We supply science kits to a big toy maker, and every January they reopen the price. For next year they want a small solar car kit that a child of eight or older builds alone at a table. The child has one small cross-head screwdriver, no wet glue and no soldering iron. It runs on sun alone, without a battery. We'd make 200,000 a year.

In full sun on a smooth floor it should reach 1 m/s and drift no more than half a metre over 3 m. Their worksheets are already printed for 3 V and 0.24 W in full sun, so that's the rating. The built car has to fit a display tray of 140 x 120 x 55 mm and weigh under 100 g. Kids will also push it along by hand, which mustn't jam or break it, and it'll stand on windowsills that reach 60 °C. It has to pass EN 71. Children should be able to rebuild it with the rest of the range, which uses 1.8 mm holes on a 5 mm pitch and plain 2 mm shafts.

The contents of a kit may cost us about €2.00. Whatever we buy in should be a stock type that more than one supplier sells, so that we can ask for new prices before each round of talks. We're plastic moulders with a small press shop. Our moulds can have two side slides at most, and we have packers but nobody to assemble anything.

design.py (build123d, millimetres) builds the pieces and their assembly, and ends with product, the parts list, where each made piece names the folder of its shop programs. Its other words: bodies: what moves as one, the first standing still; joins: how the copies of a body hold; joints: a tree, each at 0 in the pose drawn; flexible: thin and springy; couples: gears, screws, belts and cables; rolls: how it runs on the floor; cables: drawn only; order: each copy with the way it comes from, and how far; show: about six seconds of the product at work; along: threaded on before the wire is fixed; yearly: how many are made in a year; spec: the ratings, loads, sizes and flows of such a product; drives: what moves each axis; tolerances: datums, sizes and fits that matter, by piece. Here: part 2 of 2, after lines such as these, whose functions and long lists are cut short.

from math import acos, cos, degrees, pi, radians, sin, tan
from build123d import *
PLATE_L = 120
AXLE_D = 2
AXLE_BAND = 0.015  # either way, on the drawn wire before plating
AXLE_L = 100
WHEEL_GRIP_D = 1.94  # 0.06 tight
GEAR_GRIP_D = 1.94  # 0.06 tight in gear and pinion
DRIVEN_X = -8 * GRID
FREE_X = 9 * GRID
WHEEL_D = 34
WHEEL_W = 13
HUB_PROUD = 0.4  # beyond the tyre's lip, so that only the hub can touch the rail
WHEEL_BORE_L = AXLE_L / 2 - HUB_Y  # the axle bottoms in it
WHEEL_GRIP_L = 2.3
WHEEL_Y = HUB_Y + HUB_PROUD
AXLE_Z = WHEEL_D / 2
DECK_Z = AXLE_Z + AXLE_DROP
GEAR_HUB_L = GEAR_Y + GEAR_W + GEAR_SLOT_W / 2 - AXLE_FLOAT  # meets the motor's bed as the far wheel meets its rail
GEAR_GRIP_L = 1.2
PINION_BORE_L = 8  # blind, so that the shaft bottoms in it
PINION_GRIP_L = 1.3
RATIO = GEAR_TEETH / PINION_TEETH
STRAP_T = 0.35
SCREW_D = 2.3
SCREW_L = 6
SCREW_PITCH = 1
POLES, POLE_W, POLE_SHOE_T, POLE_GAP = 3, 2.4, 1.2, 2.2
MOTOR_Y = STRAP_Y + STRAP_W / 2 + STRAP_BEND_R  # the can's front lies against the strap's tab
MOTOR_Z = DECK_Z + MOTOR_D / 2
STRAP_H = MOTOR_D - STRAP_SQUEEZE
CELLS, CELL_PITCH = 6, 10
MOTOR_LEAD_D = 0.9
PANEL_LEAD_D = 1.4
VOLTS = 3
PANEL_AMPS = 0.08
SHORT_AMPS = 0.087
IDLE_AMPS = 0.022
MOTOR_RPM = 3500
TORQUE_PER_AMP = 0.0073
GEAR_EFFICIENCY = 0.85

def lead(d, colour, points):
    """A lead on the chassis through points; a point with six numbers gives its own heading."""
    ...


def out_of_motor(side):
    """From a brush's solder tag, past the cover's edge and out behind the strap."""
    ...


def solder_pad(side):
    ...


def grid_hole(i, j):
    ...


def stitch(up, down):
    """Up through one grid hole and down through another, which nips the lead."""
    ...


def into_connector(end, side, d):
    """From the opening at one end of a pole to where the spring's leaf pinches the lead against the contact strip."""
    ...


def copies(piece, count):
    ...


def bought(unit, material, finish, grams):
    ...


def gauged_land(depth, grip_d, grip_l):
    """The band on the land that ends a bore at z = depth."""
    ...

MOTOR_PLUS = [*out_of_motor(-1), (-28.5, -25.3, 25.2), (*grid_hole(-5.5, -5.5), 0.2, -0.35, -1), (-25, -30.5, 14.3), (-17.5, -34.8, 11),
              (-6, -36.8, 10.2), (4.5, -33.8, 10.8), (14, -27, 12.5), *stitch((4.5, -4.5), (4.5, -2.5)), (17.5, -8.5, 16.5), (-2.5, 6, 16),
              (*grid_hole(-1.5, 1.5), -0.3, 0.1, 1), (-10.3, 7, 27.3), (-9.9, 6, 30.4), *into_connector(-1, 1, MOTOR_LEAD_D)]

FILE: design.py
MOTOR_MINUS = [*out_of_motor(1), (-26.3, -25.8, 25.3), (*grid_hole(-4.5, -5.5), 0.4, -0.2, -1), (-17.5, -30.5, 13), (-4, -35, 9.3),
               (7.5, -33.5, 8.5), (18, -24, 11), *stitch((5.5, -4.5), (5.5, -2.5)), (21.5, -8.5, 15), (4, -3.5, 14.5), (-4.2, -5, 15),
               (*grid_hole(-1.5, -1.5), -0.3, -0.1, 1), (-10, -7.9, 26.2), (-14.3, -7.8, 28.5), (-15, -6, 31.7), (-12.3, -4.6, 33.2),
               *into_connector(-1, -1, MOTOR_LEAD_D)]
PANEL_PLUS = [(*solder_pad(-1), -0.5, 1, 0), (22, -2, 27.5), (19, 6, 27.5), (17.5, 13.5, 28), (18.5, 22.5, 28.5), (25, 25.5, 28), (30, 20.5, 27.5),
              (29.5, 10.5, 27), (23, 5.5, 29.5), *into_connector(1, 1, PANEL_LEAD_D)]
PANEL_MINUS = [(*solder_pad(1), 0.1, 1, -0.15), (28.5, 19.5, 26), (22.5, 24.5, 25.5), (16, 20, 25.5), (17.5, 12.5, 25.3), (24.5, 7.5, 25.5),
               (26.5, 1, 27.5), (21, -4.5, 30), *into_connector(1, -1, PANEL_LEAD_D)]

MOTOR_UNIT = "small brushed DC motor 300, 3 V, 3500 rpm, 22 mA idle, with long shaft and leads"
CONNECTOR_UNIT = "two-pole spring push connector CH-2, 250 V 10 A"
PANEL_UNIT = "small solar panel 3 V 0.24 W, 68 x 36 x 3, epoxy"
STATOR = ["Motor can-1", "Motor cover-1", "Motor magnet-1", "Motor brush carrier-1", *copies("Motor brush", 2), *copies("Motor bush", 2)]
ROTOR = ["Motor shaft-1", "Motor core-1", *copies("Motor coil", POLES), "Motor commutator hub-1", *copies("Motor commutator segment", POLES),
         "Motor varistor-1", "Motor spacer-1", *copies("Motor washer", 2)]
CONNECTOR_PARTS = ["Connector housing-1", *copies("Connector contact", 2), *copies("Connector spring", 2)]
POTTED = ["Panel board-1", *copies("Panel cell", CELLS), *copies("Panel ribbon", CELLS)]
PANEL_PARTS = [*POTTED, "Panel resin-1", *copies("Panel track", 2)]
UP, DOWN, NEAR, FAR, FORWARD = [0, 0, 1], [0, 0, -1], [0, -1, 0], [0, 1, 0], (1, 0, 0)
AXLE_TORQUE_PER_AMP = TORQUE_PER_AMP * RATIO * GEAR_EFFICIENCY

product = {
    "name": "Solar car kit",
    "yearly": 200000,
    "pieces": {
        "Chassis plate": {"folder": "chassis_plate", "material": "ABS", "finish": "#5cd0fa plastic"},
        "Wheel": {"folder": "wheel", "material": "PP", "finish": "#3c3c3a plastic"},
        "Axle": {"folder": "axle", "material": "steel C45", "finish": "nickel"},
        "Spur gear": {"folder": "spur_gear", "material": "acetal (POM)", "finish": "#fa7d1e plastic"},
        "Pinion": {"folder": "pinion", "material": "acetal (POM)", "finish": "#fa7d1e plastic"},
        "Motor strap": {"folder": "motor_strap", "material": "steel DC01", "finish": "nickel", "flexible": True},
        "Connector base": {"folder": "connector_base", "material": "ABS", "finish": "#5cd0fa plastic"},
        "Panel base": {"folder": "panel_base", "material": "ABS", "finish": "#5cd0fa plastic"},
        "Connector pad": {"folder": "connector_pad", "material": "foam", "finish": "white foam"},
        "Panel prop": {"folder": "panel_prop", "material": "foam", "finish": "white foam"},
        "Screw": {**bought("washer-head tapping screw 2.3 x 6, cross recess", "steel", "nickel", 0.25),
                  "threads": [{"male": True, "d": SCREW_D, "pitch": -SCREW_PITCH, "from": [0, 0, 0], "to": [0, 0, -SCREW_L]}]},
        "Motor can": bought(MOTOR_UNIT, "steel", "zinc steel", 7.2),
        "Motor cover": bought(MOTOR_UNIT, "steel", "zinc steel", 1.7),
        "Motor magnet": bought(MOTOR_UNIT, "ferrite", "dark grey", 4.2),
        "Motor brush carrier": bought(MOTOR_UNIT, "PA6", "light grey plastic", 0.5),
        "Motor brush": bought(MOTOR_UNIT, "phosphor bronze", "bronze", 0.03),
        "Motor bush": bought(MOTOR_UNIT, "sintered bronze", "bronze", 0.15),
        "Motor shaft": bought(MOTOR_UNIT, "steel", "steel", 0.6),
        "Motor core": bought(MOTOR_UNIT, "electrical steel", "steel", 3.1),
        "Motor coil": bought(MOTOR_UNIT, "copper", "copper", 1.0),
        "Motor commutator hub": bought(MOTOR_UNIT, "PA6", "green plastic", 0.05),
        "Motor commutator segment": bought(MOTOR_UNIT, "copper", "copper", 0.02),
        "Motor varistor": bought(MOTOR_UNIT, "ceramic", "dark grey", 0.1),
        "Motor spacer": bought(MOTOR_UNIT, "brass", "brass", 0.18),
        "Motor washer": bought(MOTOR_UNIT, "PET", "white plastic", 0.01),
        "Connector housing": bought(CONNECTOR_UNIT, "PA6", "white plastic", 1.7),
        "Connector contact": bought(CONNECTOR_UNIT, "brass", "tinned", 0.2),
        "Connector spring": {**bought(CONNECTOR_UNIT, "spring steel", "steel", 0.35), "flexible": True},
        "Panel board": bought(PANEL_UNIT, "fibreglass and epoxy", "black plastic", 4.6),
        "Panel resin": bought(PANEL_UNIT, "epoxy", "black plastic", 4.2),
        "Panel cell": bought(PANEL_UNIT, "silicon", "#3a4470 plastic", 0.18),
        "Panel ribbon": bought(PANEL_UNIT, "tinned copper", "tinned", 0.05),
        "Panel track": bought(PANEL_UNIT, "tinned copper", "tinned", 0.1),
    },
    "bodies": {
        "chassis": ["Chassis plate-1"],
        "driven axle": ["Axle-1", "Wheel-1", "Wheel-2", "Spur gear-1"],
        "free axle": ["Axle-2", "Wheel-3", "Wheel-4"],
        "rotor": [*ROTOR, "Pinion-1"],
    },
    "joins": [
        ["Wheel-1", "Axle-1", "press"], ["Wheel-2", "Axle-1", "press"], ["Spur gear-1", "Axle-1", "press"],
        ["Wheel-3", "Axle-2", "press"], ["Wheel-4", "Axle-2", "press"], ["Pinion-1", "Motor shaft-1", "press"],
        # The motor is shut in by deck, chocks, strap and tabs, and the four screws draw the strap's crown down on it
        *[["Panel resin-1", potted, "glue"] for potted in POTTED],  # potted by the panel's maker
        # The foam pieces are self-adhesive and no glue is applied
        ["Connector pad-1", "Connector base-1", "glue"], ["Connector housing-1", "Connector pad-1", "glue"],
        ["Panel prop-1", "Panel base-1", "glue"], ["Panel board-1", "Panel prop-1", "glue"],
    ],
    "tolerances": {
        "Axle": {"features": [{"at": [AXLE_D / 2, 0, 0], "size": [-AXLE_BAND, AXLE_BAND]}]},
        "Wheel": gauged_land(WHEEL_BORE_L - HUB_PROUD, WHEEL_GRIP_D, WHEEL_GRIP_L),
        "Spur gear": gauged_land(GEAR_HUB_L, GEAR_GRIP_D, GEAR_GRIP_L),
        "Pinion": gauged_land(PINION_BORE_L, GEAR_GRIP_D, PINION_GRIP_L),
    },
    "joints": [
        {"name": "driven axle", "type": "hinge", "on": "chassis", "moves": "driven axle", "at": [DRIVEN_X, 0, AXLE_Z], "axis": FAR},
        {"name": "free axle", "type": "hinge", "on": "chassis", "moves": "free axle", "at": [FREE_X, 0, AXLE_Z], "axis": FAR},
        {"name": "motor shaft", "type": "hinge", "on": "chassis", "moves": "rotor", "at": [DRIVEN_X, MOTOR_Y, MOTOR_Z], "axis": FAR},
    ],
    "couples": [{"follows": "motor shaft", "drive": "driven axle", "ratio": -RATIO, "between": ["Pinion-1", "Spur gear-1"]}],
    # The panel's current limits the torque, not the motor; the speed is that without load
    "drives": [{"joint": "driven axle", "by": ["Motor can-1", "Motor shaft-1"], "rated": (PANEL_AMPS - IDLE_AMPS) * AXLE_TORQUE_PER_AMP,
                "peak": (SHORT_AMPS - IDLE_AMPS) * AXLE_TORQUE_PER_AMP, "speed": 6 * MOTOR_RPM / RATIO, "brake": False}],
    "rolls": {"along": FORWARD, "driven_by": "driven axle",
              "wheels": [["driven axle", "Wheel-1"], ["driven axle", "Wheel-2"], ["free axle", "Wheel-3"], ["free axle", "Wheel-4"]]},
    # One rail: the panel, 3 V and 80 mA in full sun, 87 mA shorted. It feeds the motor directly, which starts at about 40 mA.
    # Plus pad, red 26 AWG lead, far pole of the connector, red 30 AWG lead, brush, rotor, brush, black 30 AWG lead, near pole,
    # black 26 AWG lead, minus pad. The kit has no driver, switch, brake or sensor: shade or a released lead stops it.
    "cables": [lead(MOTOR_LEAD_D, "#c81e32", MOTOR_PLUS), lead(MOTOR_LEAD_D, "black", MOTOR_MINUS),
               lead(PANEL_LEAD_D, "#e6232d", PANEL_PLUS), lead(PANEL_LEAD_D, "black", PANEL_MINUS)],
    "order": [
        {"put": ["Chassis plate-1"]},
        # Each axle first bottoms in its far wheel, which is then the handle and the depth stop. The plate is held by its near rail
        {"group": "driven axle", "steps": [{"put": ["Axle-1"]}, {"put": ["Wheel-2"], "from": FAR, "travel": 15}]},
        {"group": "free axle", "steps": [{"put": ["Axle-2"]}, {"put": ["Wheel-4"], "from": FAR, "travel": 15}]},
        {"put": ["Spur gear-1"], "from": DOWN, "travel": 25},
        {"put": ["@driven axle"], "from": FAR, "travel": AXLE_L},  # the gear's hub bears on the motor's bed, which sets its place
        {"put": ["@free axle"], "from": FAR, "travel": AXLE_L},
        {"put": ["Wheel-1", "Wheel-3"], "from": NEAR, "travel": 15},
        {"group": "motor", "steps": [{"put": [*STATOR, *ROTOR]}, {"put": ["Pinion-1"], "from": FAR, "travel": 12}]},
        {"put": ["@motor"], "from": UP, "travel": 25},
        {"put": ["Motor strap-1"], "from": UP, "travel": 30},
        *[{"put": [f"Screw-{k}"], "from": UP, "travel": 30} for k in (1, 4, 2, 3)],
        {"put": ["Connector base-1", "Panel base-1"], "from": UP, "travel": 15},
        *[{"put": [f"Screw-{k}"], "from": UP, "travel": 30} for k in (5, 6, 7, 10, 8, 9)],
        {"put": ["Connector pad-1", "Panel prop-1"], "from": UP, "travel": 15},
        {"put": CONNECTOR_PARTS, "from": UP, "travel": 20},
        {"put": PANEL_PARTS, "from": UP, "travel": 25},  # all four leads are threaded and clamped first
    ],
    "show": [
        {"move": {"driven axle": 180}, "seconds": 2.5},
        {"move": {"driven axle": 900}, "seconds": 3.5, "steady": True},
    ],
    "spec": {"size": [PLATE_L / 2 + FREE_X + WHEEL_D / 2, 2 * (WHEEL_Y + WHEEL_W), DECK_Z + STRAP_H + STRAP_T], "grams": 88, "volts": VOLTS, "watts": VOLTS * PANEL_AMPS},
}
